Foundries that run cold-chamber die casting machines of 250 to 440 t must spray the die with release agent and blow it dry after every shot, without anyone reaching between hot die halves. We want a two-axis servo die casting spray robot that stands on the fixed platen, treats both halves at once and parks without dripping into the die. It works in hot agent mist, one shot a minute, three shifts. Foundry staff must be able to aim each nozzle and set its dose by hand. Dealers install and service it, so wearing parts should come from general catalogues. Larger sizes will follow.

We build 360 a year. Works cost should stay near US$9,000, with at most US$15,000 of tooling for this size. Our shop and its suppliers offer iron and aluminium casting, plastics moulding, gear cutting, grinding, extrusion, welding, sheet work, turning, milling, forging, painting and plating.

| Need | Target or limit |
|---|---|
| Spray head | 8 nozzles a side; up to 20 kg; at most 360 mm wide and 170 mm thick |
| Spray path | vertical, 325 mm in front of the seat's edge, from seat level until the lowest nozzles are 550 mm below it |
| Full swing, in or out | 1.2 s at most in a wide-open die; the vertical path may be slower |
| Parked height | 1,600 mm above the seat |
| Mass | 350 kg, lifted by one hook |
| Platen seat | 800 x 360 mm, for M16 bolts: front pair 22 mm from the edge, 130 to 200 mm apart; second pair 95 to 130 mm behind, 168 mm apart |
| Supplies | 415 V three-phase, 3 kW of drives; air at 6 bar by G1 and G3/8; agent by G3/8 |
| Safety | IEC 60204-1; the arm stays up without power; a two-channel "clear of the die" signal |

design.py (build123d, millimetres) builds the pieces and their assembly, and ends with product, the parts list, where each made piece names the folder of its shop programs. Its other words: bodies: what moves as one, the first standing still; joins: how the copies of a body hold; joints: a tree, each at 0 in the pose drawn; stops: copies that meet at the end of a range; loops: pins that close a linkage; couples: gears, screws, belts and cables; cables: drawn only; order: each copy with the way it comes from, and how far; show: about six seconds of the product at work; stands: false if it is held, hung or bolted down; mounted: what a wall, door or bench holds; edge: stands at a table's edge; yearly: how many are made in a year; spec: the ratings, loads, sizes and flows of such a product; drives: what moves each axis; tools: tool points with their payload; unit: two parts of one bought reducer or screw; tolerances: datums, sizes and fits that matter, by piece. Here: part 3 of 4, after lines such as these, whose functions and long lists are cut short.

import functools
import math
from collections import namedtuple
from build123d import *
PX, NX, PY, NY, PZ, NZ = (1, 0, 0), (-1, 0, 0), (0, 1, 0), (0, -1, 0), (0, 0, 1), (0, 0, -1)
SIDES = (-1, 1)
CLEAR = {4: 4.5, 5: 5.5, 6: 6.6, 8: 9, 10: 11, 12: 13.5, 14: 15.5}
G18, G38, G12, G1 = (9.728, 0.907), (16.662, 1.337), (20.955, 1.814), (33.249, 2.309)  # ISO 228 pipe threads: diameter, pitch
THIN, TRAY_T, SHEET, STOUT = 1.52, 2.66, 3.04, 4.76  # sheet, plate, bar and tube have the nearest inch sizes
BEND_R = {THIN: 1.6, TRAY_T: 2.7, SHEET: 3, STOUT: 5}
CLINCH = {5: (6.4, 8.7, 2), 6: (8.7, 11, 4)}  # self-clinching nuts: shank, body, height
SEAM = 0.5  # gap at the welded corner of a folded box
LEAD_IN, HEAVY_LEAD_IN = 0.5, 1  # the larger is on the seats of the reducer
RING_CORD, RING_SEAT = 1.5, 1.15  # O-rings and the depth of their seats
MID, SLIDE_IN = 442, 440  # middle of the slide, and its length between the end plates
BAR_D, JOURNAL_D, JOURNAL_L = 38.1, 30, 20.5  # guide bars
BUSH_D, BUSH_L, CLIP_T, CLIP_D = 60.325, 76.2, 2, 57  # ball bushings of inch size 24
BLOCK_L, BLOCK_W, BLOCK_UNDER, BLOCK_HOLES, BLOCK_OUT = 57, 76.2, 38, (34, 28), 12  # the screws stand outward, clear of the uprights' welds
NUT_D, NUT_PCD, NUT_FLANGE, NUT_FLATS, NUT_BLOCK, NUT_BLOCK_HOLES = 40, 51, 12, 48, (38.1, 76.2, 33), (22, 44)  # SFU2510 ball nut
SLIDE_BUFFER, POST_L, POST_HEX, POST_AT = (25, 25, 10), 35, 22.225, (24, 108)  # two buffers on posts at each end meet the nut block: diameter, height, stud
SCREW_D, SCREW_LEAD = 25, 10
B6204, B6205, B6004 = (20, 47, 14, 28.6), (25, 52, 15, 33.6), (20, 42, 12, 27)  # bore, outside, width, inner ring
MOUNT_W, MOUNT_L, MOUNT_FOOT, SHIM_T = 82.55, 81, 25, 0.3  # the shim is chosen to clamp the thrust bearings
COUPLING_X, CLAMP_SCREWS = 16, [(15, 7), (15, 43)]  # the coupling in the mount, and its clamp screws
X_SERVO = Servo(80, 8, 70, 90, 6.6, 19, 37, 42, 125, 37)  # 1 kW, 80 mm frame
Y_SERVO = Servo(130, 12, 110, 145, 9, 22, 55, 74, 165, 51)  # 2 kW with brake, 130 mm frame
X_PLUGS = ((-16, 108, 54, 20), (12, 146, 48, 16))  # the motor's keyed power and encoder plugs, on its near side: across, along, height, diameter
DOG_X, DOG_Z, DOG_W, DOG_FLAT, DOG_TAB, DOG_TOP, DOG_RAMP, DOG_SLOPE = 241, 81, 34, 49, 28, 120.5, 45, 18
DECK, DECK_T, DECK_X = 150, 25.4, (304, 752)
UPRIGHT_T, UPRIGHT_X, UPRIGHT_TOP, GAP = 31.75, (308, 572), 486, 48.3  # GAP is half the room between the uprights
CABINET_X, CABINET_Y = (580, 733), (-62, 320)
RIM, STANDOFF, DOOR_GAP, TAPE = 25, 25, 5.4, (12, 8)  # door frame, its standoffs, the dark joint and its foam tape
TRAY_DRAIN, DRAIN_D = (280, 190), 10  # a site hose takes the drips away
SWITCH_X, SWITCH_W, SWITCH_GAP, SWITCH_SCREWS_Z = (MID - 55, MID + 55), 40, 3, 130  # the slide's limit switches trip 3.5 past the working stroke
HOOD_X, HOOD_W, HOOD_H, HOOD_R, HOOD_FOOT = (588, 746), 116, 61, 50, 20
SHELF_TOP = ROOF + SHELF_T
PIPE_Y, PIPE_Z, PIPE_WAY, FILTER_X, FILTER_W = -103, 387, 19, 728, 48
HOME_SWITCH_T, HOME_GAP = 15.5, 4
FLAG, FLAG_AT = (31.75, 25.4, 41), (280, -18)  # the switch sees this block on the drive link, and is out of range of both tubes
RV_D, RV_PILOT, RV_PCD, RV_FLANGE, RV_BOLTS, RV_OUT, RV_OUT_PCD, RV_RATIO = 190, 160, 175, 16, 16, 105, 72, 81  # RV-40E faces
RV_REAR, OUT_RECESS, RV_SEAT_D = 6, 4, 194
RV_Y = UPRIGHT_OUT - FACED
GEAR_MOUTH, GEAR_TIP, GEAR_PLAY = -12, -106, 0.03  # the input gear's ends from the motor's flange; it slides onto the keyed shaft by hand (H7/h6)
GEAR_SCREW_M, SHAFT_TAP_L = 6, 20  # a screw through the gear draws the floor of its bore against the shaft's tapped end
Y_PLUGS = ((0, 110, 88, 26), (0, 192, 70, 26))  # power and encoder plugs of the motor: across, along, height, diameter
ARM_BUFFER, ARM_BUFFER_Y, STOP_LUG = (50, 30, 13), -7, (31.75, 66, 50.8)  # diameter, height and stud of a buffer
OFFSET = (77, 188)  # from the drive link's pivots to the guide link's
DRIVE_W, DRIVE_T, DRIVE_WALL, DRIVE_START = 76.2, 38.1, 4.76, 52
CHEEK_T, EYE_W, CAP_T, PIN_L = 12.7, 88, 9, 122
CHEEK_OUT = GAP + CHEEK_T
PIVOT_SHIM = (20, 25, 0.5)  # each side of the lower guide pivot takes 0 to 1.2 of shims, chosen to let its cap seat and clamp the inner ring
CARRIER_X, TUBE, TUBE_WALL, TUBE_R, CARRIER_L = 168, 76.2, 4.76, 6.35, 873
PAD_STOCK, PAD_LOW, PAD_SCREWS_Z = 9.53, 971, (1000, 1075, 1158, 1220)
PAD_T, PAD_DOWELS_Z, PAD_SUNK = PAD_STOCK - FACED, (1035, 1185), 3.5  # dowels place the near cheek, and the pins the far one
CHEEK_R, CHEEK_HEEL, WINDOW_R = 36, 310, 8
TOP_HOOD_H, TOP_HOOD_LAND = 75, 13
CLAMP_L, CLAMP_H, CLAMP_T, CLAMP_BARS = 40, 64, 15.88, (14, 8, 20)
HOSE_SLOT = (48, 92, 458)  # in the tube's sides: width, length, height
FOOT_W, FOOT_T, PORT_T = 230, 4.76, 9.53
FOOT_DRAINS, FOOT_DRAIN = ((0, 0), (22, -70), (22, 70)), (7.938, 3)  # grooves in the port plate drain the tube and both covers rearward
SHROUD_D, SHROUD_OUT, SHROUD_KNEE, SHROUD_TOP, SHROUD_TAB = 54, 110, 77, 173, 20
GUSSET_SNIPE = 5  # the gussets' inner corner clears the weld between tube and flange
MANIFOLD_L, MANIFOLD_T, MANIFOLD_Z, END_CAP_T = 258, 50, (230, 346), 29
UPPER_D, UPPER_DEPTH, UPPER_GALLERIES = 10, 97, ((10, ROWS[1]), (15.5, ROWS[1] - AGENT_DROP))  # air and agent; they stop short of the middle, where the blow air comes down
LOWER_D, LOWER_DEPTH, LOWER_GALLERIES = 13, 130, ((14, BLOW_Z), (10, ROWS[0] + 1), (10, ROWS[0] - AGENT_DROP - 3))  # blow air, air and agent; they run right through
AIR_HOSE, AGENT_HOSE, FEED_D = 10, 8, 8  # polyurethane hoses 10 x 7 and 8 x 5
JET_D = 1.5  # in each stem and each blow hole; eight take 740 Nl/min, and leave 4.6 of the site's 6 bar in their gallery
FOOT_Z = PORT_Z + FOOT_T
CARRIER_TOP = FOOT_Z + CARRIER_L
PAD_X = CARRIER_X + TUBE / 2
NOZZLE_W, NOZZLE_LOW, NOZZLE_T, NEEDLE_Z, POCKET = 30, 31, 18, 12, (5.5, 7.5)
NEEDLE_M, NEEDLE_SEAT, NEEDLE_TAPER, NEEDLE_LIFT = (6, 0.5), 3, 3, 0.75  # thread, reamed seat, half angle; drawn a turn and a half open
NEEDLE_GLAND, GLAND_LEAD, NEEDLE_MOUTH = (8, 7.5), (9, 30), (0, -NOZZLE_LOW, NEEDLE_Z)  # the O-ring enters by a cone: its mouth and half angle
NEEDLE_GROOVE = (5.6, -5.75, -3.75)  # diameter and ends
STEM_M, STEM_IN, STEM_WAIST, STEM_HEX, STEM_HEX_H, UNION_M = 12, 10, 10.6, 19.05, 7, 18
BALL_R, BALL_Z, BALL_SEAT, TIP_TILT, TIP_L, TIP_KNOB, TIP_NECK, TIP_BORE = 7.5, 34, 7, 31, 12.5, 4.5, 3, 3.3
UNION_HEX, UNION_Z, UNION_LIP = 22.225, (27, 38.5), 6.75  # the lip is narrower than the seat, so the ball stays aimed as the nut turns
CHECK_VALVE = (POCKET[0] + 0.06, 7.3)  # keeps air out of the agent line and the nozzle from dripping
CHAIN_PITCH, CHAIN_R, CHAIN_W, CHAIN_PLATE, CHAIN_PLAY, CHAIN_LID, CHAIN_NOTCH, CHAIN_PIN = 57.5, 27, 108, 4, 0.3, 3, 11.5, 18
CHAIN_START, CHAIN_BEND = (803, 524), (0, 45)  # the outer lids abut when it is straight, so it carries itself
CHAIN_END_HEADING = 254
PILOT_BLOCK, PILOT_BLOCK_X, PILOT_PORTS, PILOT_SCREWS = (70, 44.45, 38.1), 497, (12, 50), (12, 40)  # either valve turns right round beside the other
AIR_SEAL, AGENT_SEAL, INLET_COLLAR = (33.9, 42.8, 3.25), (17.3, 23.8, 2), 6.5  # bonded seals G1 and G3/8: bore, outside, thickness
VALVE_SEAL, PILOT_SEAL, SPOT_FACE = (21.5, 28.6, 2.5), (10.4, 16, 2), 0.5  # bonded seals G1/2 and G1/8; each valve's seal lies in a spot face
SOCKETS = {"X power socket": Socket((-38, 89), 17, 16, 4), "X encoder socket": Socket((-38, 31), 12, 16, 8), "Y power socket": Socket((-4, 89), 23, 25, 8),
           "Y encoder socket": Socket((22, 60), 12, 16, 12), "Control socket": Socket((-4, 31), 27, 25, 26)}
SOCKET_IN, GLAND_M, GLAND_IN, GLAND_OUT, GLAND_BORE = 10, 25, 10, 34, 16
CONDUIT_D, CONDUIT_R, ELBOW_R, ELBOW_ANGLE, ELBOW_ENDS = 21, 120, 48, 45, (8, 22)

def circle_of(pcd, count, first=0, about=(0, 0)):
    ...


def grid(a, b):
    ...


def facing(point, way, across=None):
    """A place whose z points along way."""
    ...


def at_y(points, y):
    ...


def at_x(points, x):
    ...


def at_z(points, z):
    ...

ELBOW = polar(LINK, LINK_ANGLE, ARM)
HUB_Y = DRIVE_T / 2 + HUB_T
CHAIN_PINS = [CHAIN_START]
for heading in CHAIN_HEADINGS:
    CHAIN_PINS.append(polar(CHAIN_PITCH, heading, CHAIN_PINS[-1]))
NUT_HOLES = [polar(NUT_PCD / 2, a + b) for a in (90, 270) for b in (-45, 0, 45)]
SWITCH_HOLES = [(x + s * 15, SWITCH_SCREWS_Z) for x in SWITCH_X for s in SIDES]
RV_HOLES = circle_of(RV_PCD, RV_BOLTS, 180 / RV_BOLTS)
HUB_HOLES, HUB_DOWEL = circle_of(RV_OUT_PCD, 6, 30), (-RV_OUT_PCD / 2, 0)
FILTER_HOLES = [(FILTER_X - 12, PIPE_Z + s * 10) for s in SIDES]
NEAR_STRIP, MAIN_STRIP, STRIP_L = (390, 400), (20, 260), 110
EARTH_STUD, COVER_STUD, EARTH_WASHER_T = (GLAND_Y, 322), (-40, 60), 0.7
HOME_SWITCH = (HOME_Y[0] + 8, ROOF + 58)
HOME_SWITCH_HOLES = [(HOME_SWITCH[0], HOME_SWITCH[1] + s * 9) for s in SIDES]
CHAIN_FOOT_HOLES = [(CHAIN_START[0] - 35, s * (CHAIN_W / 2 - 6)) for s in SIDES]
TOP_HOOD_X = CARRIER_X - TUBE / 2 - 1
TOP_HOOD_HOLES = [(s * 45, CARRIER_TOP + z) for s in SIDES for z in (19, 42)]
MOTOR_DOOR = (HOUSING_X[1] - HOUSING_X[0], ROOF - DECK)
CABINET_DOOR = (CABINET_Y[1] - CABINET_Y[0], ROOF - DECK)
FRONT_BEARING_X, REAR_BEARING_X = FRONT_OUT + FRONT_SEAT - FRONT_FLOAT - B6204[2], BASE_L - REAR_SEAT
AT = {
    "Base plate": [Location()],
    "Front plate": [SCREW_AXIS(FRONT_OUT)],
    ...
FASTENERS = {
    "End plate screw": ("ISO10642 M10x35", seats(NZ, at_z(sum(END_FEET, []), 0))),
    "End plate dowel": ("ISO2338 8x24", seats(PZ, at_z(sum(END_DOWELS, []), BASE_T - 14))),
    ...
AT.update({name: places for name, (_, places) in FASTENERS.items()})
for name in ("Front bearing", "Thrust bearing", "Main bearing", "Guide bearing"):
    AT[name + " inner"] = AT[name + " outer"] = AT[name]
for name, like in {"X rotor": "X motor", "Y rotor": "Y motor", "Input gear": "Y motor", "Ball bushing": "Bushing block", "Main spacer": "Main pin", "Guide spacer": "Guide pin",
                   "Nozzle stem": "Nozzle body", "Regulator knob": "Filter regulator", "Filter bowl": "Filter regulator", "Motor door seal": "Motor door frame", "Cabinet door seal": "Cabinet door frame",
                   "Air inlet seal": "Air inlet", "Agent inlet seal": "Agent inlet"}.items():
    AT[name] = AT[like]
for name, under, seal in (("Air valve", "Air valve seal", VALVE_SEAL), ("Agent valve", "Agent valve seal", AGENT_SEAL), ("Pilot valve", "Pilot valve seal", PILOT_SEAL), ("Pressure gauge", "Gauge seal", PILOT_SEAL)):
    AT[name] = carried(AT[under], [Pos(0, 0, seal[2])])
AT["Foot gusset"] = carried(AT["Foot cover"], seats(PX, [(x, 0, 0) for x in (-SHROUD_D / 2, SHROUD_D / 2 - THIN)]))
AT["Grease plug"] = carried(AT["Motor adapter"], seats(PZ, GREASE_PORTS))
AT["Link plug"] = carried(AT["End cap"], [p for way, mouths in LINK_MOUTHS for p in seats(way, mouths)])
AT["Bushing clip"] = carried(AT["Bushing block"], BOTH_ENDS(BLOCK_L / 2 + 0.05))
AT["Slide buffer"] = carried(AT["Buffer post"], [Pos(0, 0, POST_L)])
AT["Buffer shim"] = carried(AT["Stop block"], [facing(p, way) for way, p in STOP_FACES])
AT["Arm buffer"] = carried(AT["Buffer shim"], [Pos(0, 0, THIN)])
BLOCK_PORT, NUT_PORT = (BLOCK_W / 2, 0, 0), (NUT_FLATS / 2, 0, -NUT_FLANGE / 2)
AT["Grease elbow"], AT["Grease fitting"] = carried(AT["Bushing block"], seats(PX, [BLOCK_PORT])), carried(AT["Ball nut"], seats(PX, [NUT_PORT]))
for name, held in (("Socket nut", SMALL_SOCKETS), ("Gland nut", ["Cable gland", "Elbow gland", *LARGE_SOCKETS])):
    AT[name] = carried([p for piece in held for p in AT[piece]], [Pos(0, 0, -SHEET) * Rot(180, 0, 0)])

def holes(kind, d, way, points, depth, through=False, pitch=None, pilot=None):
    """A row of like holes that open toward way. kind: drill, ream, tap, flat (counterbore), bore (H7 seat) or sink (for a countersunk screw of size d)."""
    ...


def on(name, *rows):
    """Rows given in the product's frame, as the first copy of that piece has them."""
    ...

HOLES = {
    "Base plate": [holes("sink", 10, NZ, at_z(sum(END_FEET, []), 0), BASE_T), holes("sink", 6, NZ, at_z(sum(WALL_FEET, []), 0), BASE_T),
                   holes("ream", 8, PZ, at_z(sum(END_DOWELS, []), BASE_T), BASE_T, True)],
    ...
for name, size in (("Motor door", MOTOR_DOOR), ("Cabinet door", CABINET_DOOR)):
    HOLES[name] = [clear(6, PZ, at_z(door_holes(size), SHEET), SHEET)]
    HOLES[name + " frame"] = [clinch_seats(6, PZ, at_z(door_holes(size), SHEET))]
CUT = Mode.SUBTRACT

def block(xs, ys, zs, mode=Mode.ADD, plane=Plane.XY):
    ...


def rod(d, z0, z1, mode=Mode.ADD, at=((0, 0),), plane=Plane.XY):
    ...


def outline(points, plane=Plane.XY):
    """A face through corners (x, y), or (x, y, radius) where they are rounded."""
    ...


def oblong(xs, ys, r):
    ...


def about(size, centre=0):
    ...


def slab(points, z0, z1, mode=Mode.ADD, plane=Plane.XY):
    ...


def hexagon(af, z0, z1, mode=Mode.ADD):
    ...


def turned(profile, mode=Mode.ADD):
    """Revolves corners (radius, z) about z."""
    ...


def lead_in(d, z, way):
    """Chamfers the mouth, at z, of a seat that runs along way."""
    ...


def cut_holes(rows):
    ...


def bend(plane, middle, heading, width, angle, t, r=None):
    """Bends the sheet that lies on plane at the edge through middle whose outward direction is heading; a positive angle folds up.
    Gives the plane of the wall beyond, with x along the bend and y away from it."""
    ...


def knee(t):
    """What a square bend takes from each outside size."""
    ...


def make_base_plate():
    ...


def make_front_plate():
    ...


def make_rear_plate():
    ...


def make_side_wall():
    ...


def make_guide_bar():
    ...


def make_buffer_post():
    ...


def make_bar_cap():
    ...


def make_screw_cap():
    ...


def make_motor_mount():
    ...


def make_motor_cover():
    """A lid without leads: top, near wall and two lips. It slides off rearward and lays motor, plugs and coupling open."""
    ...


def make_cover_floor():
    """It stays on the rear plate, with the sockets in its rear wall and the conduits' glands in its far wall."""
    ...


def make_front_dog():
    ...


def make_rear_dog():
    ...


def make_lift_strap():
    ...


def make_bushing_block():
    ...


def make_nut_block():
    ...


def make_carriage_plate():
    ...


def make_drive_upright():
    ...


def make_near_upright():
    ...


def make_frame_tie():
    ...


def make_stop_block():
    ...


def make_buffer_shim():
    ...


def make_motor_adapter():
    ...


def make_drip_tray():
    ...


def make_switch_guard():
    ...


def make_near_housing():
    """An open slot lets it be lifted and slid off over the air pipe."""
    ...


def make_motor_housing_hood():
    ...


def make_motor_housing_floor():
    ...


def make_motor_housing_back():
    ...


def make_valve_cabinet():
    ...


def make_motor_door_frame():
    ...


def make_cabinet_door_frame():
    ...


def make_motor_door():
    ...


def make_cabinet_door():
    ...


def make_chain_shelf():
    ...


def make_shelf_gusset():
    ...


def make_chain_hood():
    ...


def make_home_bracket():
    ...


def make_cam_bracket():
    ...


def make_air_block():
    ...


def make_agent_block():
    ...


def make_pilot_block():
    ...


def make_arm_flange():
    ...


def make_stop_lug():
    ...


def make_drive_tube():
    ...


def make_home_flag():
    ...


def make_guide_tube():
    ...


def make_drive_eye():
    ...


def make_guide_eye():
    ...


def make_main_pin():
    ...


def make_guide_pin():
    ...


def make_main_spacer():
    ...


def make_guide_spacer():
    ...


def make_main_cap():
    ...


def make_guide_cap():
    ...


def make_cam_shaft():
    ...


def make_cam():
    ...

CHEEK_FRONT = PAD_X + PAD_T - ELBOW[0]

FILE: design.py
def bracket_outline(stock=0):
    """The cheek's face, about the main pivot; stock lies on the edge that stands on the pad."""
    front, low, top = CHEEK_FRONT, PAD_LOW - ELBOW[1], OFFSET[1] + CHEEK_R
    heel = Vector(CHEEK_HEEL - ELBOW[0], low)
    to_eye = Vector(OFFSET) - heel
    slope = math.atan2(to_eye.Y, to_eye.X) - math.asin(CHEEK_R / to_eye.length)
    edge = lambda y, inset=0: (heel.X + (y - low) / math.tan(slope) - inset / math.sin(slope), y)
    face = outline([(front - stock, low), (heel.X, low, 12), (*edge(top), CHEEK_R), (front - stock, top)])
    for y0, y1, hub, keep in ((119, 183, OFFSET, 49), (30, 98, (0, 0), 44)):
        with BuildSketch(mode=Mode.PRIVATE) as window:
            Polygon((front + 22, y0), edge(y0, 26), edge(y1, 26), (front + 22, y1), align=None)
            with Locations(hub):
                Circle(keep, mode=CUT)
            fillet(window.vertices(), WINDOW_R - 1.5)
        face = face.cut(window.face())
    return face.faces()[0]


def make_pivot_bracket():
    face = bracket_outline()
    with BuildPart() as part:
        extrude(face, CHEEK_T, dir=PZ)
        cut_holes(HOLES["Pivot bracket"])
    return part.part


# ---------------------------------------------------------------- carrier

def make_carrier_tube():
    with BuildPart() as part:
        with BuildSketch():
            RectangleRounded(TUBE, TUBE, TUBE_R)
            RectangleRounded(TUBE - 2 * TUBE_WALL, TUBE - 2 * TUBE_WALL, TUBE_R - TUBE_WALL, mode=CUT)
        extrude(amount=CARRIER_L)
        slab(oblong(about(HOSE_SLOT[0]), about(HOSE_SLOT[1], HOSE_SLOT[2] - FOOT_Z), 8), -TUBE, TUBE, CUT, Plane.XZ)
        cut_holes(HOLES["Carrier tube"])
    return part.part


def make_carrier_pad():
    with BuildPart() as part:
        block(about(2 * CHEEK_OUT + 3), (0, CARRIER_TOP - PAD_LOW), (0, PAD_T))
        cut_holes(HOLES["Carrier pad"])
    return part.part


def make_foot_flange():
    with BuildPart() as part:
        slab(oblong(about(TUBE), about(FOOT_W), 2), 0, FOOT_T)
        for s in SIDES:
            slab(oblong(about(SHROUD_D - 2 * THIN), (s * 45, s * 107), 3), 0, FOOT_T, CUT)
        slab(oblong(about(52), about(46), 5), 0, FOOT_T, CUT)  # for the blow air's fittings, and the drain
        cut_holes(HOLES["Foot flange"])
    return part.part


def make_top_hood():
    t, k, depth = SHEET, knee(SHEET), PAD_X + PAD_T - TOP_HOOD_X
    inner = 2 * (CHEEK_OUT - k)
    with BuildPart() as part:
        block(about(inner), (k, TOP_HOOD_H), (0, t))
        floor = bend(Plane.XY, (0, k), 270, inner, 90, t)
        block(about(2 * (CHEEK_OUT - t - SEAM)), (0, depth - k), (0, t), plane=floor)
        slab(oblong(about(64), (9, 67), 5), 0, t, CUT, floor)
        for s in SIDES:
            wall, high = bend(Plane.XY, (s * inner / 2, (k + TOP_HOOD_H) / 2), 90 - s * 90, TOP_HOOD_H - k, 90, t), (TOP_HOOD_H - k) / 2
            low = s * (high + k)
            slab([(-s * high, 0), (low, 0), (low, depth - k), (low - s * 6, depth - k), (-s * high, TOP_HOOD_LAND - k)], 0, t, plane=wall)
        cut_holes(HOLES["Top hood"])
    return part.part


def make_side_clamp():
    back, low, high = CLAMP_BARS
    with BuildPart() as part:
        slab([(0, 0), (-CLAMP_L, 0), (-CLAMP_L, -CLAMP_H), (-5, -CLAMP_H), (-5, low - CLAMP_H), (back - CLAMP_L, low - CLAMP_H, 3), (back - CLAMP_L, -high, 3), (0, -high)], 0, CLAMP_T)
        cut_holes(HOLES["Side clamp"])
    return part.part


SHROUD_REACH = SHROUD_OUT - TUBE / 2 - THIN


def make_foot_cover():
    t, r, width, rise = THIN, BEND_R[THIN], SHROUD_D - 2 * THIN, SHROUD_TOP - SHROUD_KNEE
    slope = math.atan2(SHROUD_REACH, rise)
    back = math.tan(slope / 2)
    start, run = SHROUD_KNEE - knee(t) * back, math.hypot(SHROUD_REACH, rise) - (knee(t) + r) * back
    with BuildPart() as part:
        block(about(width), (0, start), (0, t))
        roof = bend(Plane.XY, (0, start), 90, width, math.degrees(slope), t)
        block(about(width), (0, run), (0, t), plane=roof)
        block(about(width), (0, SHROUD_TAB - r * back), (0, t), plane=bend(roof, (0, run), 90, width, -math.degrees(slope), t))
        cut_holes(HOLES["Foot cover"])
    return part.part


def make_foot_gusset():
    tube = SHROUD_REACH + THIN
    with BuildPart() as part:
        slab([(0, 0), (SHROUD_KNEE, 0, knee(THIN)), (SHROUD_TOP, SHROUD_REACH), (SHROUD_TOP, tube), (GUSSET_SNIPE, tube), (0, tube - GUSSET_SNIPE)], 0, THIN)
    return part.part


# ---------------------------------------------------------------- spray head

MANIFOLD_H = MANIFOLD_Z[1] - MANIFOLD_Z[0]
HEAD_SECTION = about(MANIFOLD_T), (0, MANIFOLD_H)


def make_port_plate():
    width, depth = FOOT_DRAIN
    with BuildPart() as part:
        block(about(TUBE), about(FOOT_W), (0, PORT_T))
        rod(width, PORT_T - depth, PORT_T, CUT, FOOT_DRAINS)
        for x, y in FOOT_DRAINS:
            block((x, TUBE / 2), about(width, y), (PORT_T - depth, PORT_T), CUT)
        cut_holes(HOLES["Port plate"])
    return part.part

def make_manifold():
    """Drilled from solid bar: an air and an agent gallery for each row of nozzles, and a blow gallery for each face."""
    with BuildPart() as part:
        block(HEAD_SECTION[0], about(MANIFOLD_L), HEAD_SECTION[1])
        cut_holes(HOLES["Manifold"])
    return part.part


def make_end_cap():
    """It seats metal to metal on an O-ring round each gallery, and its plugged drillings join the upper row's galleries to the lower row's."""
    with BuildPart() as part:
        block(*HEAD_SECTION, (0, END_CAP_T))
        cut_holes(HOLES["End cap"])
    return part.part


def make_nozzle_body():
    """Agent passes the check valve and the needle, and meets the air inside the stem."""
    with BuildPart() as part:
        rod(NOZZLE_W, 0, NOZZLE_T)
        block(about(NOZZLE_W), (-NOZZLE_LOW, 0), (0, NOZZLE_T))
        cut_holes(HOLES["Nozzle body"])
        with Locations(facing(NEEDLE_MOUTH, PY)):
            Cone(GLAND_LEAD[0] / 2, NEEDLE_GLAND[0] / 2, (GLAND_LEAD[0] - NEEDLE_GLAND[0]) / 2 / math.tan(math.radians(GLAND_LEAD[1])), align=(Align.CENTER, Align.CENTER, Align.MIN), mode=CUT)
    return part.part


STEM_TOP, STEM_COLLAR = BALL_Z - math.sqrt(BALL_R ** 2 - BALL_SEAT ** 2), NOZZLE_T + STEM_HEX_H
WAIST_ENDS, STEM_RELIEF, STEM_BORE, STEM_CUP = about(4, NEEDLE_Z), (UNION_M - 1.6, 2), 4.8, 5.5
JET_ENDS = (-1, 3.5)  # the stem's bores end here, on either side of the jet


def make_nozzle_stem():
    """A hollow screw that clamps the body to the manifold and seats the ball of the tip. The agent enters behind its air jet, at 0.3 bar.
    It is set with thread lock at 20 N m; the nut takes 8 N m, while a second spanner holds the stem in the 9 between nut and body."""
    r, u, waist, (w0, w1), (neck, run_out) = STEM_M / 2, UNION_M / 2, STEM_WAIST, WAIST_ENDS, STEM_RELIEF
    with BuildPart() as part:
        turned([(0, -STEM_IN), (r - 0.7, -STEM_IN), (r, 0.7 - STEM_IN), (r, w0), (waist / 2, w0), (waist / 2, w1), (r, w1), (r, STEM_COLLAR), (neck / 2, STEM_COLLAR),
                (neck / 2, STEM_COLLAR + run_out), (u, STEM_COLLAR + run_out), (u, STEM_TOP - 0.7), (u - 0.7, STEM_TOP), (0, STEM_TOP)])
        hexagon(STEM_HEX, NOZZLE_T, STEM_COLLAR)
        cut_holes([holes("drill", STEM_BORE, NZ, [(0, 0, -STEM_IN)], STEM_IN + JET_ENDS[0]), holes("drill", STEM_BORE, PZ, [(0, 0, STEM_TOP)], STEM_TOP - JET_ENDS[1])])
        rod(JET_D, *JET_ENDS, CUT)
        rod(2 * BALL_SEAT, STEM_TOP - STEM_CUP, STEM_TOP, CUT)
        cut_holes(HOLES["Nozzle stem"])
    return part.part


UNION_H, UNION_THREAD = UNION_Z[1] - UNION_Z[0], 6
UNION_ROOM = BALL_Z + math.sqrt(BALL_R ** 2 - UNION_LIP ** 2) - UNION_Z[0]


def make_nozzle_nut():
    with BuildPart() as part:
        hexagon(UNION_HEX, 0, UNION_H)
        turned([(UNION_HEX / 2 - 0.5, UNION_H), (UNION_HEX, UNION_H), (UNION_HEX, UNION_H - UNION_HEX / 2 - 0.5)], CUT)
        rod(UNION_M, 0, UNION_THREAD, CUT)
        rod(UNION_M - 1, 0, UNION_ROOM, CUT)
        rod(2 * UNION_LIP, 0, UNION_H, CUT)
    return part.part


TIP_BLEND, TIP_ENDS = 2, (-7, TIP_L + 3)


def tip_face(back=TIP_ENDS[0]):
    """Half the section of the tip: a swivel ball, a neck and a round spout."""
    with BuildSketch(mode=Mode.PRIVATE) as half:
        Circle(BALL_R)
        with Locations((0, TIP_L)):
            Circle(TIP_KNOB)
        Rectangle(2 * TIP_NECK, TIP_L, align=(Align.CENTER, Align.MIN))
        fillet([v for v in half.vertices() if abs(abs(v.X) - TIP_NECK) < 1e-3], TIP_BLEND)
        with Locations((TIP_BORE / 2, back)):
            Rectangle(BALL_R, TIP_ENDS[1] - back, align=Align.MIN, mode=Mode.INTERSECT)
    return half.face()


def make_nozzle_tip():
    face = Plane.XZ.location * tip_face()
    with BuildPart() as part:
        revolve(face, Axis.Z)
    return part.part


NEEDLE_SHUT = (NEEDLE_SEAT / 2 - 0.01, NEEDLE_LIFT - 18.75)  # this circle of the taper stands in the seat's mouth when the collar meets the gland's floor, so it cannot wedge
NEEDLE_POINT = [*((NEEDLE_SHUT[0] + up * math.tan(math.radians(NEEDLE_TAPER)), NEEDLE_SHUT[1] + up) for up in (-4, 1.5)), (2, -15.5), (2, -13.5), (NEEDLE_M[0] / 2, -12.5)]
NEEDLE_R, NEEDLE_COLLAR = NEEDLE_GLAND[0] / 2 - 0.05, NEEDLE_LIFT - NEEDLE_GLAND[1]
NEEDLE_RELIEF, NEEDLE_HEAD = (5.2, NEEDLE_COLLAR - 1.3, NEEDLE_COLLAR), [(NEEDLE_R, 5.5), (1.5, 8)]


def make_nozzle_needle():
    """Sets the agent's flow by its knurled head, about 0.25 l/min a turn from its stop and 0.7 at five turns; its O-ring seals it and keeps the setting."""
    with BuildPart() as part:
        turned([(0, NEEDLE_POINT[0][1]), *NEEDLE_POINT, (NEEDLE_M[0] / 2, NEEDLE_COLLAR), (NEEDLE_R, NEEDLE_COLLAR), *NEEDLE_HEAD, (0, NEEDLE_HEAD[1][1])])
        for d, z0, z1 in (NEEDLE_RELIEF, NEEDLE_GROOVE):
            turned([(d / 2, z0), (NEEDLE_R, z0), (NEEDLE_R, z1), (d / 2, z1)], CUT)
    return part.part


# ---------------------------------------------------------------- bought parts

@functools.cache
def make_fastener(spec):
    standard, size = spec.split()
    d, _, rest = size.lstrip("M").partition("x")
    d, length = float(d), float(rest or 0)
    key = {4: 3, 5: 4, 6: 5, 8: 6, 10: 8, 12: 10, 14: 12}.get(d)
    with BuildPart() as part:
        if standard == "ISO2338":
            turned([(0, 0), (0.4 * d, 0), (d / 2, 0.1 * d), (d / 2, length - 0.1 * d), (0.4 * d, length), (0, length)])
        elif standard in ("ISO4032", "ISO4035"):
            high = 5.2 if standard == "ISO4032" else d / 2
            hexagon({6: 10, 8: 13, 16: 24}[d], 0, high)
            rod(d, 0, high, CUT)
        elif standard == "CLINCH":
            shank, body, high = CLINCH[d]
            turned([(d / 2, -0.9), (shank / 2, -0.9), (shank / 2, 0), (body / 2, 0), (body / 2, high), (d / 2, high)])
        elif standard == "ISO4026":
            rod(d, -length, 0)
            hexagon(d / 2, -d / 2, 0, CUT)
        else:
            if standard == "ISO4762":
                r = {4: 7, 5: 8.5, 6: 10, 8: 13, 10: 16, 12: 18, 14: 21}[d] / 2
                head = [(d / 2, 0), (r, 0), (r, 0.9 * d), (r - 0.1 * d, d)]
            elif standard == "ISO7380":
                r, key = {4: 7.6, 5: 9.5, 6: 10.5, 8: 14}[d] / 2, 0.62 * d
                head = [(d / 2, 0), (r, 0), (r, 0.08 * d), (0.8 * r, 0.34 * d), (0.45 * r, 0.55 * d)]
            else:
                head, key = [(d / 2, -0.62 * d), (1.12 * d, 0)], 0.62 * d
            top = head[-1][1]
            turned([(0, -length), (0.4 * d, -length), (d / 2, 0.1 * d - length), *head, (0, top)])
            hexagon(key, top - 0.42 * d, top, CUT)
    return part.part


def make_ring(bore, outside, z0, z1):
    with BuildPart() as part:
        rod(outside, z0, z1)
        rod(bore, z0, z1, CUT)
    return part.part


def make_inner_ring(bearing):
    return make_ring(bearing[0], bearing[3], 0, bearing[2])


def make_outer_ring(bearing):
    bore, outside, width, inner = bearing
    race = outside - (inner - bore)
    with BuildPart() as part:
        rod(outside, 0, width)
        rod(inner + 0.1, 0, width, CUT)
        rod(race, 0, 0.3, CUT)
        rod(race, width - 0.3, width, CUT)
    return part.part


def make_o_ring(bore):
    with BuildPart() as part:
        Torus((bore + RING_CORD) / 2, RING_CORD / 2)
    return part.part


def make_check_valve():
    """A cartridge with its ball and spring shut in, drawn open."""
    d, length = CHECK_VALVE
    with BuildPart() as part:
        turned([(1, 0), (d / 2, 0), (d / 2, length - LEAD_IN), (d / 2 - LEAD_IN, length), (1, length)])
    return part.part


def make_ball_bushing():
    with BuildPart() as part:
        rod(BUSH_D - 0.01, *about(BUSH_L))
        rod(BAR_D + 0.04, *about(BUSH_L), CUT)
        turned([(BUSH_D / 2 - 1, -2), (BUSH_D, -2), (BUSH_D, 2), (BUSH_D / 2 - 1, 2)], CUT)
        rod(3, 0, BUSH_D, CUT, plane=Plane.YZ)
        for s in SIDES:
            z0, z1 = s * (BLOCK_L / 2 + 0.05), s * (BLOCK_L / 2 + 0.1 + CLIP_T)
            turned([(CLIP_D / 2, z0), (BUSH_D, z0), (BUSH_D, z1), (CLIP_D / 2, z1)], CUT)
    return part.part


def make_bushing_clip():
    with BuildPart() as part:
        rod(CLIP_D + 11, 0, CLIP_T)
        rod(CLIP_D, 0, CLIP_T, CUT)
        block((0, CLIP_D), about(6), (0, CLIP_T), CUT)
    return part.part


def make_ball_screw():
    front, rear = FRONT_BEARING_X - MID, REAR_BEARING_X - MID
    with BuildPart() as part:
        rod(SCREW_D, front + B6204[2], rear)
        rod(B6204[0], front, rear + 2 * B6204[2] + 9)
        rod(15, rear, rear + 62)
    return part.part


NUT_TAP = [holes("tap", 6, PX, [NUT_PORT], 7, pilot=8)]  # the grease port, moved to the flat of the flange


def make_ball_nut():
    with BuildPart() as part:
        rod(62, -NUT_FLANGE, 0)
        block(about(NUT_FLATS), about(62), (-NUT_FLANGE, 0), Mode.INTERSECT)
        rod(NUT_D, 0, 73)
        rod(SCREW_D + 0.1, -NUT_FLANGE, 73, CUT)
        rod(CLEAR[6], -NUT_FLANGE, 0, CUT, NUT_HOLES)
        cut_holes([*NUT_TAP, holes("drill", 2, PX, [NUT_PORT], NUT_FLATS / 2, True)])
    return part.part


def make_locknut():
    with BuildPart() as part:
        turned([(10, 0), (13.5, 0), (16, 1.5), (16, 6), (10, 6)])
        for a in range(4):
            block((14, 17), about(4), (0, 6), CUT, Plane.XY.rotated((0, 0, 90 * a)))
    return part.part


def make_coupling():
    with BuildPart() as part:
        rod(44, 0, 50)
        turned([(17, 21), (22, 21), (22, 29), (17, 29)], CUT)
        rod(15, 0, 50, CUT)
        rod(X_SERVO.shaft, 25, 50, CUT)
        rod(7, -22, -8, CUT, CLAMP_SCREWS, Plane.XZ)
    return part.part


def make_servo(m, plugs=()):
    """Stator, brake and encoder; the flange lies on z = 0 and the shaft points to -z."""
    half, notch = m.square / 2, m.pcd / 2 / math.sqrt(2) - 0.9 * m.hole
    with BuildPart() as part:
        slab(oblong(about(m.square), about(m.square), 0.09 * m.square), 0, m.body)
        for i, j in grid(2, 2):
            block((i * notch, i * half), (j * notch, j * half), (m.flange, m.body), CUT)
        rod(m.spigot, -3, 0)
        rod(0.8 * m.square, m.body, m.body + m.tail)
        for across, along, high, d in plugs:
            rod(d, 0, high, at=[(across, along)], plane=Plane.XZ)
        rod(m.hole, 0, m.flange, CUT, circle_of(m.pcd, 4, 45))
        rod(m.shaft + 0.1, -3, m.body - 5, CUT)
        rod(m.rotor + 1, 19.9, m.body - 19.9, CUT)
    return part.part


SHAFT_TAP = [holes("tap", GEAR_SCREW_M, NZ, [(0, 0, -Y_SERVO.reach)], SHAFT_TAP_L)]  # the arm's motor is sold with its key and this hole


def make_rotor(m, keyed=False):
    with BuildPart() as part:
        rod(m.shaft - GEAR_PLAY * keyed, -m.reach, m.body - 6)
        rod(m.rotor, 20, m.body - 20)
        if keyed:
            block(about(8), (0, m.shaft / 2 + 3), (4 - m.reach, -14))
            cut_holes(SHAFT_TAP)
    return part.part


RV_FRONT = RV_Y - GAP + 2  # the case's pilot, ahead of its flange
RV_OUT_L = RV_Y - HUB_Y + OUT_RECESS  # from the output face to the case's flange


def make_reducer_case():
    with BuildPart() as part:
        rod(RV_PILOT, -RV_FRONT, RV_FLANGE + RV_REAR)
        chamfer(part.edges().filter_by(GeomType.CIRCLE), HEAVY_LEAD_IN)
        rod(RV_D, 0, RV_FLANGE)
        rod(130.1, -RV_FRONT, RV_FLANGE + RV_REAR, CUT)
        rod(142.1, -14.05, 6.05, CUT)
        rod(CLEAR[8], 0, RV_FLANGE, CUT, RV_HOLES)
    return part.part


RV_OUT_HOLES = [holes("tap", 14, PZ, at_z(HUB_HOLES, 0), 24), holes("ream", 8, PZ, [(*HUB_DOWEL, 0)], 10)]


def make_reducer_output():
    back = -RV_OUT_L - RV_FLANGE - RV_REAR - 3
    with BuildPart() as part:
        rod(RV_OUT, back, 0)
        chamfer(part.edges().sort_by(Axis.Z)[-1], LEAD_IN)
        rod(130, back, -10)
        rod(142, -RV_OUT_L - 6, 14 - RV_OUT_L)
        rod(22.2, back, -12, CUT)
        cut_holes(RV_OUT_HOLES)
    return part.part


def make_input_gear():
    hub = -Y_SERVO.reach - 1
    with BuildPart() as part:
        rod(38, hub, GEAR_MOUTH)
        rod(22, GEAR_TIP, hub)
        rod(Y_SERVO.shaft, -Y_SERVO.reach, GEAR_MOUTH, CUT)
        lead_in(Y_SERVO.shaft, GEAR_MOUTH, -1)
        block(about(8), (0, Y_SERVO.shaft / 2 + 3.3), (-Y_SERVO.reach, GEAR_MOUTH), CUT)
        rod(CLEAR[GEAR_SCREW_M], GEAR_TIP, -Y_SERVO.reach, CUT)
    return part.part


def make_pipe_plug():
    with BuildPart() as part:
        rod(G18[0], -8.5, -0.5)
        hexagon(5, -4.5, -0.5, CUT)
    return part.part


GREASE_FITTING_L, GREASE_ELBOW, NIPPLE_IN = 15, (10, 14), 14  # the elbow's outlet: from its seat, and from its axis


def make_grease_fitting():
    with BuildPart() as part:
        rod(6, -5, 0)
        hexagon(10, 0, 4)
        rod(9, 4, GREASE_FITTING_L)
        rod(2.5, -5, GREASE_FITTING_L, CUT)
    return part.part


def make_grease_elbow():
    out, reach = GREASE_ELBOW
    with BuildPart() as part:
        rod(6, -5, 0)
        hexagon(10, 0, 4)
        rod(9.5, 4, out + 5)
        rod(8.5, 0, reach, at=[(0, out)], plane=Plane.YZ)
        rod(2.5, -5, out + 2, CUT)
        rod(2, 0, reach, CUT, [(0, out)], Plane.YZ)
    return part.part


def make_grease_nipple():
    with BuildPart() as part:
        rod(8, -NIPPLE_IN, 0)
        hexagon(11, 0, 5)
        turned([(0, 5), (3.5, 5), (2.4, 8), (2.4, 10), (3.25, 11.5, 1), (3.25, 13), (2, 15), (0, 15)])
        rod(2, -NIPPLE_IN, 15, CUT)
    return part.part


def make_buffer(size, m):
    d, high, stud = size
    with BuildPart() as part:
        turned([(0, -stud), (m / 2 - 1, -stud), (m / 2, 1 - stud), (m / 2, 0), (d / 2, 0), (d / 2, high, 2), (0, high)])
    return part.part


def make_lifting_eye():
    with BuildPart() as part:
        turned([(0, -27), (6.5, -27), (8, -25.5), (8, 0), (17.5, 0), (17.5, 6), (10, 13), (0, 13)])
        with Locations(Pos(0, 0, 32) * Rot(90, 0, 0)):
            Torus(24.5, 7)
    return part.part


def make_drain_tail():
    r = DRAIN_D / 2
    with BuildPart() as part:
        turned([(r, 0), (r + 3, 0), (r + 3, 8), (r + 1.3, 8), (r + 1.3, 19), (r + 2, 19), (r + 1, 26), (r, 26)])
    return part.part


def make_cam_switch():
    with BuildPart() as part:
        rod(8, -45, 0)
        rod(6, -52, -45)
    return part.part


def make_slide_switch():
    high = DECK - 4 - DOG_Z - SWITCH_GAP
    with BuildPart() as part:
        block(about(SWITCH_W), (-30, -10), (0, high))
        block(about(SWITCH_W), (-10, 0), (high - 21, high))
        rod(CLEAR[4], 0, 30, CUT, [(x - SWITCH_X[0], z - DOG_Z - SWITCH_GAP) for x, z in SWITCH_HOLES[:2]], Plane.XZ)
    return part.part


def make_home_switch():
    with BuildPart() as part:
        block((DRIVE_T / 2 + FLAG[2] + HOME_GAP - HOME_SWITCH[0], 8), about(28), (0, HOME_SWITCH_T))
        rod(CLEAR[4], 0, HOME_SWITCH_T, CUT, [(0, z - HOME_SWITCH[1]) for _, z in HOME_SWITCH_HOLES])
    return part.part


def make_terminal_strip():
    with BuildPart() as part:
        block(about(STRIP_L), about(35), (0, 3))
        for k in range(13):
            block(about(5.6, (k - 6) * 6), about(42), (3, 36))
        rod(CLEAR[5], 0, 3, CUT, [(s * (STRIP_L / 2 - 7), 0) for s in SIDES])
    return part.part


def make_socket(socket):
    """A panel connector with a threaded shell, a key and its pins."""
    r, back = socket.shell / 2, socket.thread / 2
    inner = socket.poles * 2 // 5 * (socket.poles > 8)
    with BuildPart() as part:
        turned([(0, -SOCKET_IN), (back, -SOCKET_IN), (back, 0), (back + 3, 0), (back + 3, 4), (r, 4), (r, 16), (r - 1.5, 16), (r - 1.5, 6), (0, 6)])
        block((r - 2.3, r - 1), about(1.5), (6, 16))
        rod(0.8 if socket.poles > 8 else socket.shell / 12, 6, 12, at=circle_of(0.55 * socket.shell, socket.poles - inner, 20) + circle_of(0.28 * socket.shell, inner))
    return part.part


PANEL_NUTS = {16: (19, 3), GLAND_M: (30, 3.5)}  # across flats, height


def make_panel_nut(m):
    with BuildPart() as part:
        hexagon(PANEL_NUTS[m][0], 0, PANEL_NUTS[m][1])
        rod(m, 0, PANEL_NUTS[m][1], CUT)
    return part.part


def make_cable_gland():
    with BuildPart() as part:
        turned([(0, -GLAND_IN), (GLAND_M / 2, -GLAND_IN), (GLAND_M / 2, 0), (14, 0), (14, GLAND_OUT, 2), (0, GLAND_OUT)])
        for z in (0, 10):
            hexagon(30, z, z + 6)
        rod(GLAND_BORE, -GLAND_IN, GLAND_OUT, CUT)
    return part.part


def make_elbow_gland():
    neck, mouth = ELBOW_ENDS
    hinge, ring = Axis((ELBOW_R, 0, neck), PY), Pos(0, 0, neck) * (Circle(12) - Circle(GLAND_BORE / 2)).face()
    end = Plane.XY.offset(neck).location * Pos(ELBOW_R, 0) * Rot(0, ELBOW_ANGLE, 0) * Pos(-ELBOW_R, 0)
    with BuildPart() as part:
        rod(GLAND_M, -GLAND_IN, neck)
        hexagon(30, 0, 6)
        rod(28, 0, mouth, plane=Plane(end))
        rod(GLAND_BORE, -GLAND_IN, neck, CUT)
        rod(GLAND_BORE, 0, mouth, CUT, plane=Plane(end))
        revolve(ring, hinge, ELBOW_ANGLE)
    return part.part


def make_grommet(hole, bore=0):
    r = hole / 2
    with BuildPart() as part:
        turned([(bore / 2, 1.5), (r + 1, 1.5), (r + 2.5, 0), (r, 0), (r, -SHEET), (r + 1, -SHEET), (r - 0.5, -SHEET - 2.5), (bore / 2, -SHEET - 2.5)])
    return part.part


def make_door_seal(size):
    with BuildPart() as part:
        slab(oblong(about(size[0] - 0.4), about(size[1] - 0.4), 2), SHEET, SHEET + TAPE[1])
        block(about(size[0] - 2 * TAPE[0]), about(size[1] - 2 * TAPE[0]), (SHEET, SHEET + TAPE[1]), CUT)
    return part.part


def make_hose_fitting(hose):
    with BuildPart() as part:
        rod(G18[0], -6, 0)
        hexagon(14, 0, 6)
        rod(hose + 6, 6, 22)
        rod(min(hose - 3, 6.5), -6, 22, CUT)
    return part.part


def make_inlet(thread, grip, af, bore, seal):
    """A hexagon nipple, whose collar passes the cabinet's wall and presses a bonded seal on the port's face."""
    top = INLET_COLLAR + 12
    with BuildPart() as part:
        rod(thread[0], -grip, top + grip)
        rod(seal[1], seal[2], INLET_COLLAR)
        hexagon(af, INLET_COLLAR, top)
        rod(bore, -grip, top + grip, CUT)
    return part.part


def make_line_valve(thread, grip, width, head, high, plug=0):
    """A valve on a swivel nipple that is screwed into its block, with a hose outlet on top and its coil (with a DIN plug) or pilot head to one side."""
    with BuildPart() as part:
        rod(thread[0], -grip, 0)
        hexagon(width - 10, 0, 7)
        block(about(width), about(width), (7, high))
        rod(width - 4, *head, at=[(0, high / 2)], plane=Plane.YZ)
        if plug:
            block(about(28, head[0] + 17), about(28), (high / 2, high / 2 + plug - 7))
            rod(13, high / 2, high / 2 + plug, at=[(head[0] + 17, 0)])
        rod(18, high, high + 20)
        rod(8, -grip, high + 20, CUT)
    return part.part


def make_pilot_valve():
    with BuildPart() as part:
        rod(G18[0], -9, 0)
        block(about(18), about(27), (0, 50))
        block(about(22), about(29), (50, 80))
    return part.part


PIPE_L = FILTER_X - FILTER_W / 2 - PILOT_BLOCK_X - PILOT_BLOCK[0]


def make_air_pipe():
    with BuildPart() as part:
        rod(G38[0], -10, PIPE_L + 10)
        rod(17.1, 1, PIPE_L - 1)
        rod(12.5, -10, PIPE_L + 10, CUT)
    return part.part


FILTER_TAPS = on("Filter regulator", holes("tap", 5, PY, at_y(FILTER_HOLES, CABINET_Y[0]), 9))


FILTER_WAIST, FILTER_FLANGES, BOWL_D, BOWL_Z = 42, ((16, 26), (-28, -17)), 44, (-101, -22)


def make_filter_regulator():
    half, waist = FILTER_W / 2, FILTER_WAIST / 2
    with BuildPart() as part:
        turned([(0, 60), (14, 60), (14, 30), (waist, 30), (waist, BOWL_Z[1]), (0, BOWL_Z[1])])
        for zs in FILTER_FLANGES:
            slab(oblong(about(FILTER_W), about(FILTER_W), 5), *zs)
        rod(BOWL_D, *BOWL_Z, CUT)
        rod(6, 26, 30, at=grid(FILTER_W - 11, FILTER_W - 11))
        rod(27, -half, half, plane=Plane.YZ)
        rod(22, 0, half, plane=Plane.XZ)
        for s in SIDES:
            rod(G38[0], s * 12, s * half, CUT, plane=Plane.YZ)
        rod(10, -half, half, CUT, plane=Plane.YZ)
        rod(G18[0], 14, half, CUT, plane=Plane.XZ)
        block((-22, -2), (12, CABINET_Y[0] - PIPE_Y), about(32))  # wall bracket
        cut_holes(FILTER_TAPS)
    return part.part


def make_filter_bowl():
    r, (low, rim) = BOWL_D / 2, BOWL_Z
    with BuildPart() as part:
        turned([(0, low + 3), (r - 3, low + 3, 4), (r - 3, rim), (r, rim), (r, low, 7), (7, low), (7, low - 8), (4, low - 8), (4, low - 14), (0, low - 14)])
        block(about(8), (1 - r, -r - 6), (-50, -42))
    return part.part


def make_regulator_knob():
    with BuildPart() as part:
        turned([(0, 60), (14, 60), (14, 30), (19.5, 30), (19.5, 78), (18, 80), (0, 80)])
        rod(3, 40, 80, CUT, circle_of(40, 12))
    return part.part


def make_pressure_gauge():
    with BuildPart() as part:
        turned([(0, -10), (G18[0] / 2, -10), (G18[0] / 2, 0), (7, 0), (7, 10), (18, 10), (18, 34), (16.5, 36), (15, 36), (15, 34), (0, 34)])
        hexagon(17, 0, 7)
    return part.part


CHAIN_OUT = CHAIN_W / 2 - CHAIN_PLATE  # inner face of the outer plates
CHAIN_IN = CHAIN_OUT - CHAIN_PLAY - CHAIN_PLATE  # inner face of the inner plates


def chain_tongues(x):
    """The curved lips that close the lids' gaps about the pin at x."""
    outer, inner = CHAIN_R - CHAIN_LID - 0.5, CHAIN_R - CHAIN_LID - 2.5
    for s, reach in ((1, 58), (-1, 30)):
        section = outline([(inner, -CHAIN_IN), (outer, -CHAIN_IN), (outer, CHAIN_IN), (inner, CHAIN_IN)], Plane.XZ)
        revolve(Pos(x, 0) * Rot(0, 0, s * reach) * section, Axis((x, 0, 0), (0, 0, s)), 130 - reach)
        block((x - 17, x - CHAIN_NOTCH), (s * 18, s * CHAIN_R), about(2 * CHAIN_IN))


def chain_back_stop(xs, plane=Plane.XY):
    """The outer lid runs on to the pin, where it meets that of the next link."""
    block(xs, (-CHAIN_R, CHAIN_LID - CHAIN_R), about(2 * (CHAIN_IN - CHAIN_PLAY)), plane=plane)


def chain_male_end(x, start):
    """Side bands, lids and inner plates, from start to the pin at x."""
    for s in SIDES:
        block((start, x - CHAIN_NOTCH), about(2 * CHAIN_R), (s * CHAIN_IN, s * CHAIN_W / 2))
        rod(2 * (CHAIN_R + CHAIN_PLAY), s * (CHAIN_OUT - CHAIN_PLAY), s * CHAIN_W / 2, CUT, [(x, 0)])
        rod(2 * CHAIN_R, s * CHAIN_IN, s * (CHAIN_OUT - CHAIN_PLAY), at=[(x, 0)])
        rod(CHAIN_PIN + CHAIN_PLAY, s * CHAIN_IN, s * CHAIN_OUT, CUT, [(x, 0)])
        block((start, x - CHAIN_NOTCH), (s * (CHAIN_R - CHAIN_LID), s * CHAIN_R), about(2 * CHAIN_IN))
    chain_back_stop((x - CHAIN_NOTCH, x))
    chain_tongues(x)


def chain_female_end():
    """Outer plates about the pin at the origin."""
    for s in SIDES:
        rod(2 * (CHAIN_R + CHAIN_PLAY), s * (CHAIN_IN - CHAIN_PLAY), s * CHAIN_OUT, CUT)
        rod(2 * CHAIN_R, s * CHAIN_OUT, s * CHAIN_W / 2)
        rod(CHAIN_PIN, s * CHAIN_OUT, s * CHAIN_W / 2, CUT)


def make_chain_link():
    with BuildPart() as part:
        chain_male_end(CHAIN_PITCH, CHAIN_NOTCH)
        chain_back_stop((0, CHAIN_NOTCH))
        chain_female_end()
    return part.part


CHAIN_FOOT_TAPS = on("Chain foot", holes("tap", 5, NZ, at_z(CHAIN_FOOT_HOLES, SHELF_TOP), 11))
CHAIN_HEAD_TAPS = on("Chain head", holes("tap", 4, NX, at_x(TOP_HOOD_HOLES, TOP_HOOD_X + SHEET), 9))


def make_chain_foot():
    start = HOOD_X[1] + 1 - CHAIN_START[0]
    with BuildPart() as part:
        chain_male_end(0, start)
        block((start, -CHAIN_R - 1), (SHELF_TOP - CHAIN_START[1], -CHAIN_R), about(CHAIN_W))
        for x, y in CHAIN_FOOT_HOLES:
            block(about(12, x - CHAIN_START[0]), (-CHAIN_R, 16 - CHAIN_R), about(12, y))
        cut_holes(CHAIN_FOOT_TAPS)
    return part.part


def make_chain_head():
    front, low = TOP_HOOD_X + SHEET - CHAIN_PINS[-1][0], CARRIER_TOP + SHEET + 3 - CHAIN_PINS[-1][1]
    duct = Plane.XY.rotated((0, 0, CHAIN_END_HEADING))
    with BuildPart() as part:
        for s in SIDES:
            band = (s * CHAIN_IN, s * CHAIN_W / 2)
            block((CHAIN_NOTCH, 66), about(2 * CHAIN_R), band, plane=duct)
            block((front, -15), (low, low + 44), band)
            block((CHAIN_NOTCH, 46), (s * (CHAIN_R - CHAIN_LID), s * CHAIN_R), about(2 * CHAIN_IN), plane=duct)
        chain_back_stop((0, CHAIN_NOTCH), duct)
        block((front, front + 13), (low, low + 44), about(2 * CHAIN_IN))
        block((front, CHAIN_R), (low - 20, low), about(CHAIN_W), CUT)
        chain_female_end()
        cut_holes(CHAIN_HEAD_TAPS)
    return part.part


def make_chain_pin():
    r = (CHAIN_PIN + 0.06) / 2
    with BuildPart() as part:
        turned([(0, 0.6), (r - 1, 0.6), (r, 0), (r, CHAIN_IN - CHAIN_W / 2), (0, CHAIN_IN - CHAIN_W / 2)])
    return part.part


def copies(name, shape=None):
    shape = make_fastener(FASTENERS[name][0]) if shape is None else shape
    return [place * shape for place in AT[name]]


if __name__ == "__main__":
    assembly = Compound(children=[
        *copies("Base plate", make_base_plate()),  # Base plate
        *copies("Front plate", make_front_plate()),  # Front plate
        *copies("Rear plate", make_rear_plate()),  # Rear plate
        *copies("Side wall", make_side_wall()),  # Side wall
        *copies("Guide bar", make_guide_bar()),  # Guide bar
        *copies("Buffer post", make_buffer_post()),  # Buffer post
        *copies("Bar cap", make_bar_cap()),  # Bar cap
        *copies("Screw cap", make_screw_cap()),  # Screw cap
        *copies("Motor mount", make_motor_mount()),  # Motor mount
        *copies("Motor cover", make_motor_cover()),  # Motor cover
        *copies("Cover floor", make_cover_floor()),  # Cover floor
        *copies("Front dog", make_front_dog()),  # Front dog
        *copies("Rear dog", make_rear_dog()),  # Rear dog
        *copies("Lift strap", make_lift_strap()),  # Lift strap
        *copies("Bushing block", make_bushing_block()),  # Bushing block
        *copies("Nut block", make_nut_block()),  # Nut block
        *copies("Carriage plate", make_carriage_plate()),  # Carriage plate
        *copies("Drive upright", make_drive_upright()),  # Drive upright
        *copies("Near upright", make_near_upright()),  # Near upright
        *copies("Frame tie", make_frame_tie()),  # Frame tie
        *copies("Stop block", make_stop_block()),  # Stop block
        *copies("Buffer shim", make_buffer_shim()),  # Buffer shim
        *copies("Motor adapter", make_motor_adapter()),  # Motor adapter
        *copies("Drip tray", make_drip_tray()),  # Drip tray
        *copies("Switch guard", make_switch_guard()),  # Switch guard
        *copies("Near housing", make_near_housing()),  # Near housing
        *copies("Motor housing hood", make_motor_housing_hood()),  # Motor housing hood
        *copies("Motor housing floor", make_motor_housing_floor()),  # Motor housing floor
        *copies("Motor housing back", make_motor_housing_back()),  # Motor housing back
        *copies("Motor door frame", make_motor_door_frame()),  # Motor door frame
        *copies("Motor door", make_motor_door()),  # Motor door
        *copies("Valve cabinet", make_valve_cabinet()),  # Valve cabinet
        *copies("Cabinet door frame", make_cabinet_door_frame()),  # Cabinet door frame
        *copies("Cabinet door", make_cabinet_door()),  # Cabinet door
        *copies("Chain shelf", make_chain_shelf()),  # Chain shelf
        *copies("Shelf gusset", make_shelf_gusset()),  # Shelf gusset
        *copies("Chain hood", make_chain_hood()),  # Chain hood
        *copies("Home bracket", make_home_bracket()),  # Home bracket
        *copies("Cam bracket", make_cam_bracket()),  # Cam bracket
        *copies("Air block", make_air_block()),  # Air block
        *copies("Agent block", make_agent_block()),  # Agent block
        *copies("Pilot block", make_pilot_block()),  # Pilot block
        *copies("Arm flange", make_arm_flange()),  # Arm flange

        *copies("Stop lug", make_stop_lug()),  # Stop lug
        *copies("Drive tube", make_drive_tube()),  # Drive tube
        *copies("Home flag", make_home_flag()),  # Home flag
        *copies("Drive eye", make_drive_eye()),  # Drive eye
        *copies("Guide tube", make_guide_tube()),  # Guide tube
        *copies("Guide eye", make_guide_eye()),  # Guide eye
        *copies("Main pin", make_main_pin()),  # Main pin
        *copies("Guide pin", make_guide_pin()),  # Guide pin
        *copies("Main spacer", make_main_spacer()),  # Main spacer
        *copies("Guide spacer", make_guide_spacer()),  # Guide spacer
        *copies("Main cap", make_main_cap()),  # Main cap
        *copies("Guide cap", make_guide_cap()),  # Guide cap
        *copies("Cam shaft", make_cam_shaft()),  # Cam shaft
        *copies("Cam", make_cam()),  # Cam
        *copies("Pivot bracket", make_pivot_bracket()),  # Pivot bracket
        *copies("Carrier tube", make_carrier_tube()),  # Carrier tube
        *copies("Carrier pad", make_carrier_pad()),  # Carrier pad
        *copies("Foot flange", make_foot_flange()),  # Foot flange
        *copies("Top hood", make_top_hood()),  # Top hood
        *copies("Side clamp", make_side_clamp()),  # Side clamp
        *copies("Foot cover", make_foot_cover()),  # Foot cover
        *copies("Foot gusset", make_foot_gusset()),  # Foot gusset
        *copies("Port plate", make_port_plate()),  # Port plate
        *copies("Manifold", make_manifold()),  # Manifold
        *copies("End cap", make_end_cap()),  # End cap
        *copies("Nozzle body", make_nozzle_body()),  # Nozzle body
        *copies("Nozzle stem", make_nozzle_stem()),  # Nozzle stem
        *copies("Nozzle nut", make_nozzle_nut()),  # Nozzle nut
        *copies("Nozzle tip", make_nozzle_tip()),  # Nozzle tip
        *copies("Nozzle needle", make_nozzle_needle()),  # Nozzle needle
        *copies("Front bearing inner", make_inner_ring(B6204)),  # Front bearing inner
        *copies("Front bearing outer", make_outer_ring(B6204)),  # Front bearing outer
        *copies("Thrust bearing inner", make_inner_ring(B6204)),  # Thrust bearing inner
        *copies("Thrust bearing outer", make_outer_ring(B6204)),  # Thrust bearing outer
        *copies("Main bearing inner", make_inner_ring(B6205)),  # Main bearing inner
        *copies("Main bearing outer", make_outer_ring(B6205)),  # Main bearing outer
        *copies("Guide bearing inner", make_inner_ring(B6004)),  # Guide bearing inner
        *copies("Guide bearing outer", make_outer_ring(B6004)),  # Guide bearing outer
        *copies("Ball bushing", make_ball_bushing()),  # Ball bushing
        *copies("Bushing clip", make_bushing_clip()),  # Bushing clip
        *copies("Ball screw", make_ball_screw()),  # Ball screw
        *copies("Ball nut", make_ball_nut()),  # Ball nut
        *copies("Locknut", make_locknut()),  # Locknut
        *copies("Coupling", make_coupling()),  # Coupling
        *copies("Reducer output", make_reducer_output()),  # Reducer output
        *copies("Input gear", make_input_gear()),  # Input gear
        *copies("Grease plug", make_pipe_plug()),  # Grease plug
        *copies("Link plug", make_pipe_plug()),  # Link plug
        *copies("Grease fitting", make_grease_fitting()),  # Grease fitting
        *copies("Grease elbow", make_grease_elbow()),  # Grease elbow
        *copies("Grease nipple", make_grease_nipple()),  # Grease nipple
        *copies("Arm buffer", make_buffer(ARM_BUFFER, 10)),  # Arm buffer
        *copies("Lifting eye", make_lifting_eye()),  # Lifting eye
        *copies("Drain tail", make_drain_tail()),  # Drain tail
        *copies("Cam switch", make_cam_switch()),  # Cam switch
        *copies("Slide switch", make_slide_switch()),  # Slide switch
        *copies("Home switch", make_home_switch()),  # Home switch
        *copies("Terminal strip", make_terminal_strip()),  # Terminal strip
        *copies("X power socket", make_socket(SOCKETS["X power socket"])),  # X power socket
        *copies("X encoder socket", make_socket(SOCKETS["X encoder socket"])),  # X encoder socket
        *copies("Y power socket", make_socket(SOCKETS["Y power socket"])),  # Y power socket
        *copies("Y encoder socket", make_socket(SOCKETS["Y encoder socket"])),  # Y encoder socket
        *copies("Control socket", make_socket(SOCKETS["Control socket"])),  # Control socket
        *copies("Blind grommet", make_grommet(14)),  # Blind grommet
        *copies("Roof grommet", make_grommet(14, 6)),  # Roof grommet
        *copies("Wall grommet", make_grommet(28, 20)),  # Wall grommet
        *copies("Cable gland", make_cable_gland()),  # Cable gland
        *copies("Elbow gland", make_elbow_gland()),  # Elbow gland
        *copies("Socket nut", make_panel_nut(16)),  # Socket nut
        *copies("Gland nut", make_panel_nut(GLAND_M)),  # Gland nut
        *copies("Air fitting", make_hose_fitting(AIR_HOSE)),  # Air fitting
        *copies("Agent fitting", make_hose_fitting(AGENT_HOSE)),  # Agent fitting
        *copies("Pilot valve", make_pilot_valve()),  # Pilot valve
        *copies("Air pipe", make_air_pipe()),  # Air pipe
        *copies("Filter regulator", make_filter_regulator()),  # Filter regulator
        *copies("Filter bowl", make_filter_bowl()),  # Filter bowl
        *copies("Regulator knob", make_regulator_knob()),  # Regulator knob
        *copies("Pressure gauge", make_pressure_gauge()),  # Pressure gauge
        *copies("Chain link", make_chain_link()),  # Chain link
        *copies("Chain foot", make_chain_foot()),  # Chain foot
        *copies("Chain head", make_chain_head()),  # Chain head
        *copies("Chain pin", make_chain_pin()),  # Chain pin
        *copies("Check valve", make_check_valve()),  # Check valve
        *copies("Reducer", make_reducer_case()),  # Reducer
        *copies("X motor", make_servo(X_SERVO, X_PLUGS)),  # X motor
        *copies("X rotor", make_rotor(X_SERVO)),  # X rotor
        *copies("Y motor", make_servo(Y_SERVO, Y_PLUGS)),  # Y motor
        *copies("Y rotor", make_rotor(Y_SERVO, keyed=True)),  # Y rotor
        *copies("Slide buffer", make_buffer(SLIDE_BUFFER, 8)),  # Slide buffer
        *copies("Bearing shim", make_ring(37, B6204[1] - 0.1, 0, SHIM_T)),  # Bearing shim
        *copies("Pivot shim", make_ring(PIVOT_SHIM[0] + 0.1, PIVOT_SHIM[1], 0, PIVOT_SHIM[2])),  # Pivot shim
        *copies("Earth washer", make_ring(6.4, 11, 0, EARTH_WASHER_T)),  # Earth washer
        *copies("Door standoff", make_ring(6, 8.7, 0, STANDOFF)),  # Door standoff
        *copies("Motor door seal", make_door_seal(MOTOR_DOOR)),  # Motor door seal
        *copies("Cabinet door seal", make_door_seal(CABINET_DOOR)),  # Cabinet door seal
        *copies("Stem O-ring", make_o_ring(STEM_M)),  # Stem O-ring
        *copies("Agent O-ring", make_o_ring(5.5)),  # Agent O-ring
        *copies("Needle O-ring", make_o_ring(5.5)),  # Needle O-ring
        *copies("Port O-ring", make_o_ring(10.5)),  # Port O-ring
        *copies("Upper gallery O-ring", make_o_ring(UPPER_D + 1)),  # Upper gallery O-ring
        *copies("Lower gallery O-ring", make_o_ring(LOWER_D + 1)),  # Lower gallery O-ring
        *copies("Reducer O-ring", make_o_ring(RV_PILOT)),  # Reducer O-ring
        *copies("Motor O-ring", make_o_ring(Y_SERVO.spigot)),  # Motor O-ring
        *copies("Air valve", make_line_valve(G12, 14, 40, (-82, -19), 60, 30)),  # Air valve
        *copies("Agent valve", make_line_valve(G38, 12, 34, (16, 58), 46)),  # Agent valve
        *copies("Air inlet", make_inlet(G1, 16, 36, 24, AIR_SEAL)),  # Air inlet
        *copies("Air inlet seal", make_ring(*AIR_SEAL[:2], 0, AIR_SEAL[2])),  # Air inlet seal
        *copies("Agent inlet", make_inlet(G38, 11, 19, 10, AGENT_SEAL)),  # Agent inlet
        *copies("Agent inlet seal", make_ring(*AGENT_SEAL[:2], 0, AGENT_SEAL[2])),  # Agent inlet seal
        *copies("Air valve seal", make_ring(*VALVE_SEAL[:2], 0, VALVE_SEAL[2])),  # Air valve seal
        *copies("Agent valve seal", make_ring(*AGENT_SEAL[:2], 0, AGENT_SEAL[2])),  # Agent valve seal
        *copies("Pilot valve seal", make_ring(*PILOT_SEAL[:2], 0, PILOT_SEAL[2])),  # Pilot valve seal
        *copies("Gauge seal", make_ring(*PILOT_SEAL[:2], 0, PILOT_SEAL[2])),  # Gauge seal
        *copies("End plate screw"),  # End plate screw
        *copies("End plate dowel"),  # End plate dowel
        *copies("Side wall screw"),  # Side wall screw
        *copies("Bar screw"),  # Bar screw
        *copies("Screw cap screw"),  # Screw cap screw
        *copies("X motor screw"),  # X motor screw
        *copies("Cover screw"),  # Cover screw
        *copies("Cover floor screw"),  # Cover floor screw
        *copies("Dog screw"),  # Dog screw
        *copies("Lift strap screw"),  # Lift strap screw
        *copies("Ball nut screw"),  # Ball nut screw
        *copies("Deck screw"),  # Deck screw
        *copies("Deck dowel"),  # Deck dowel
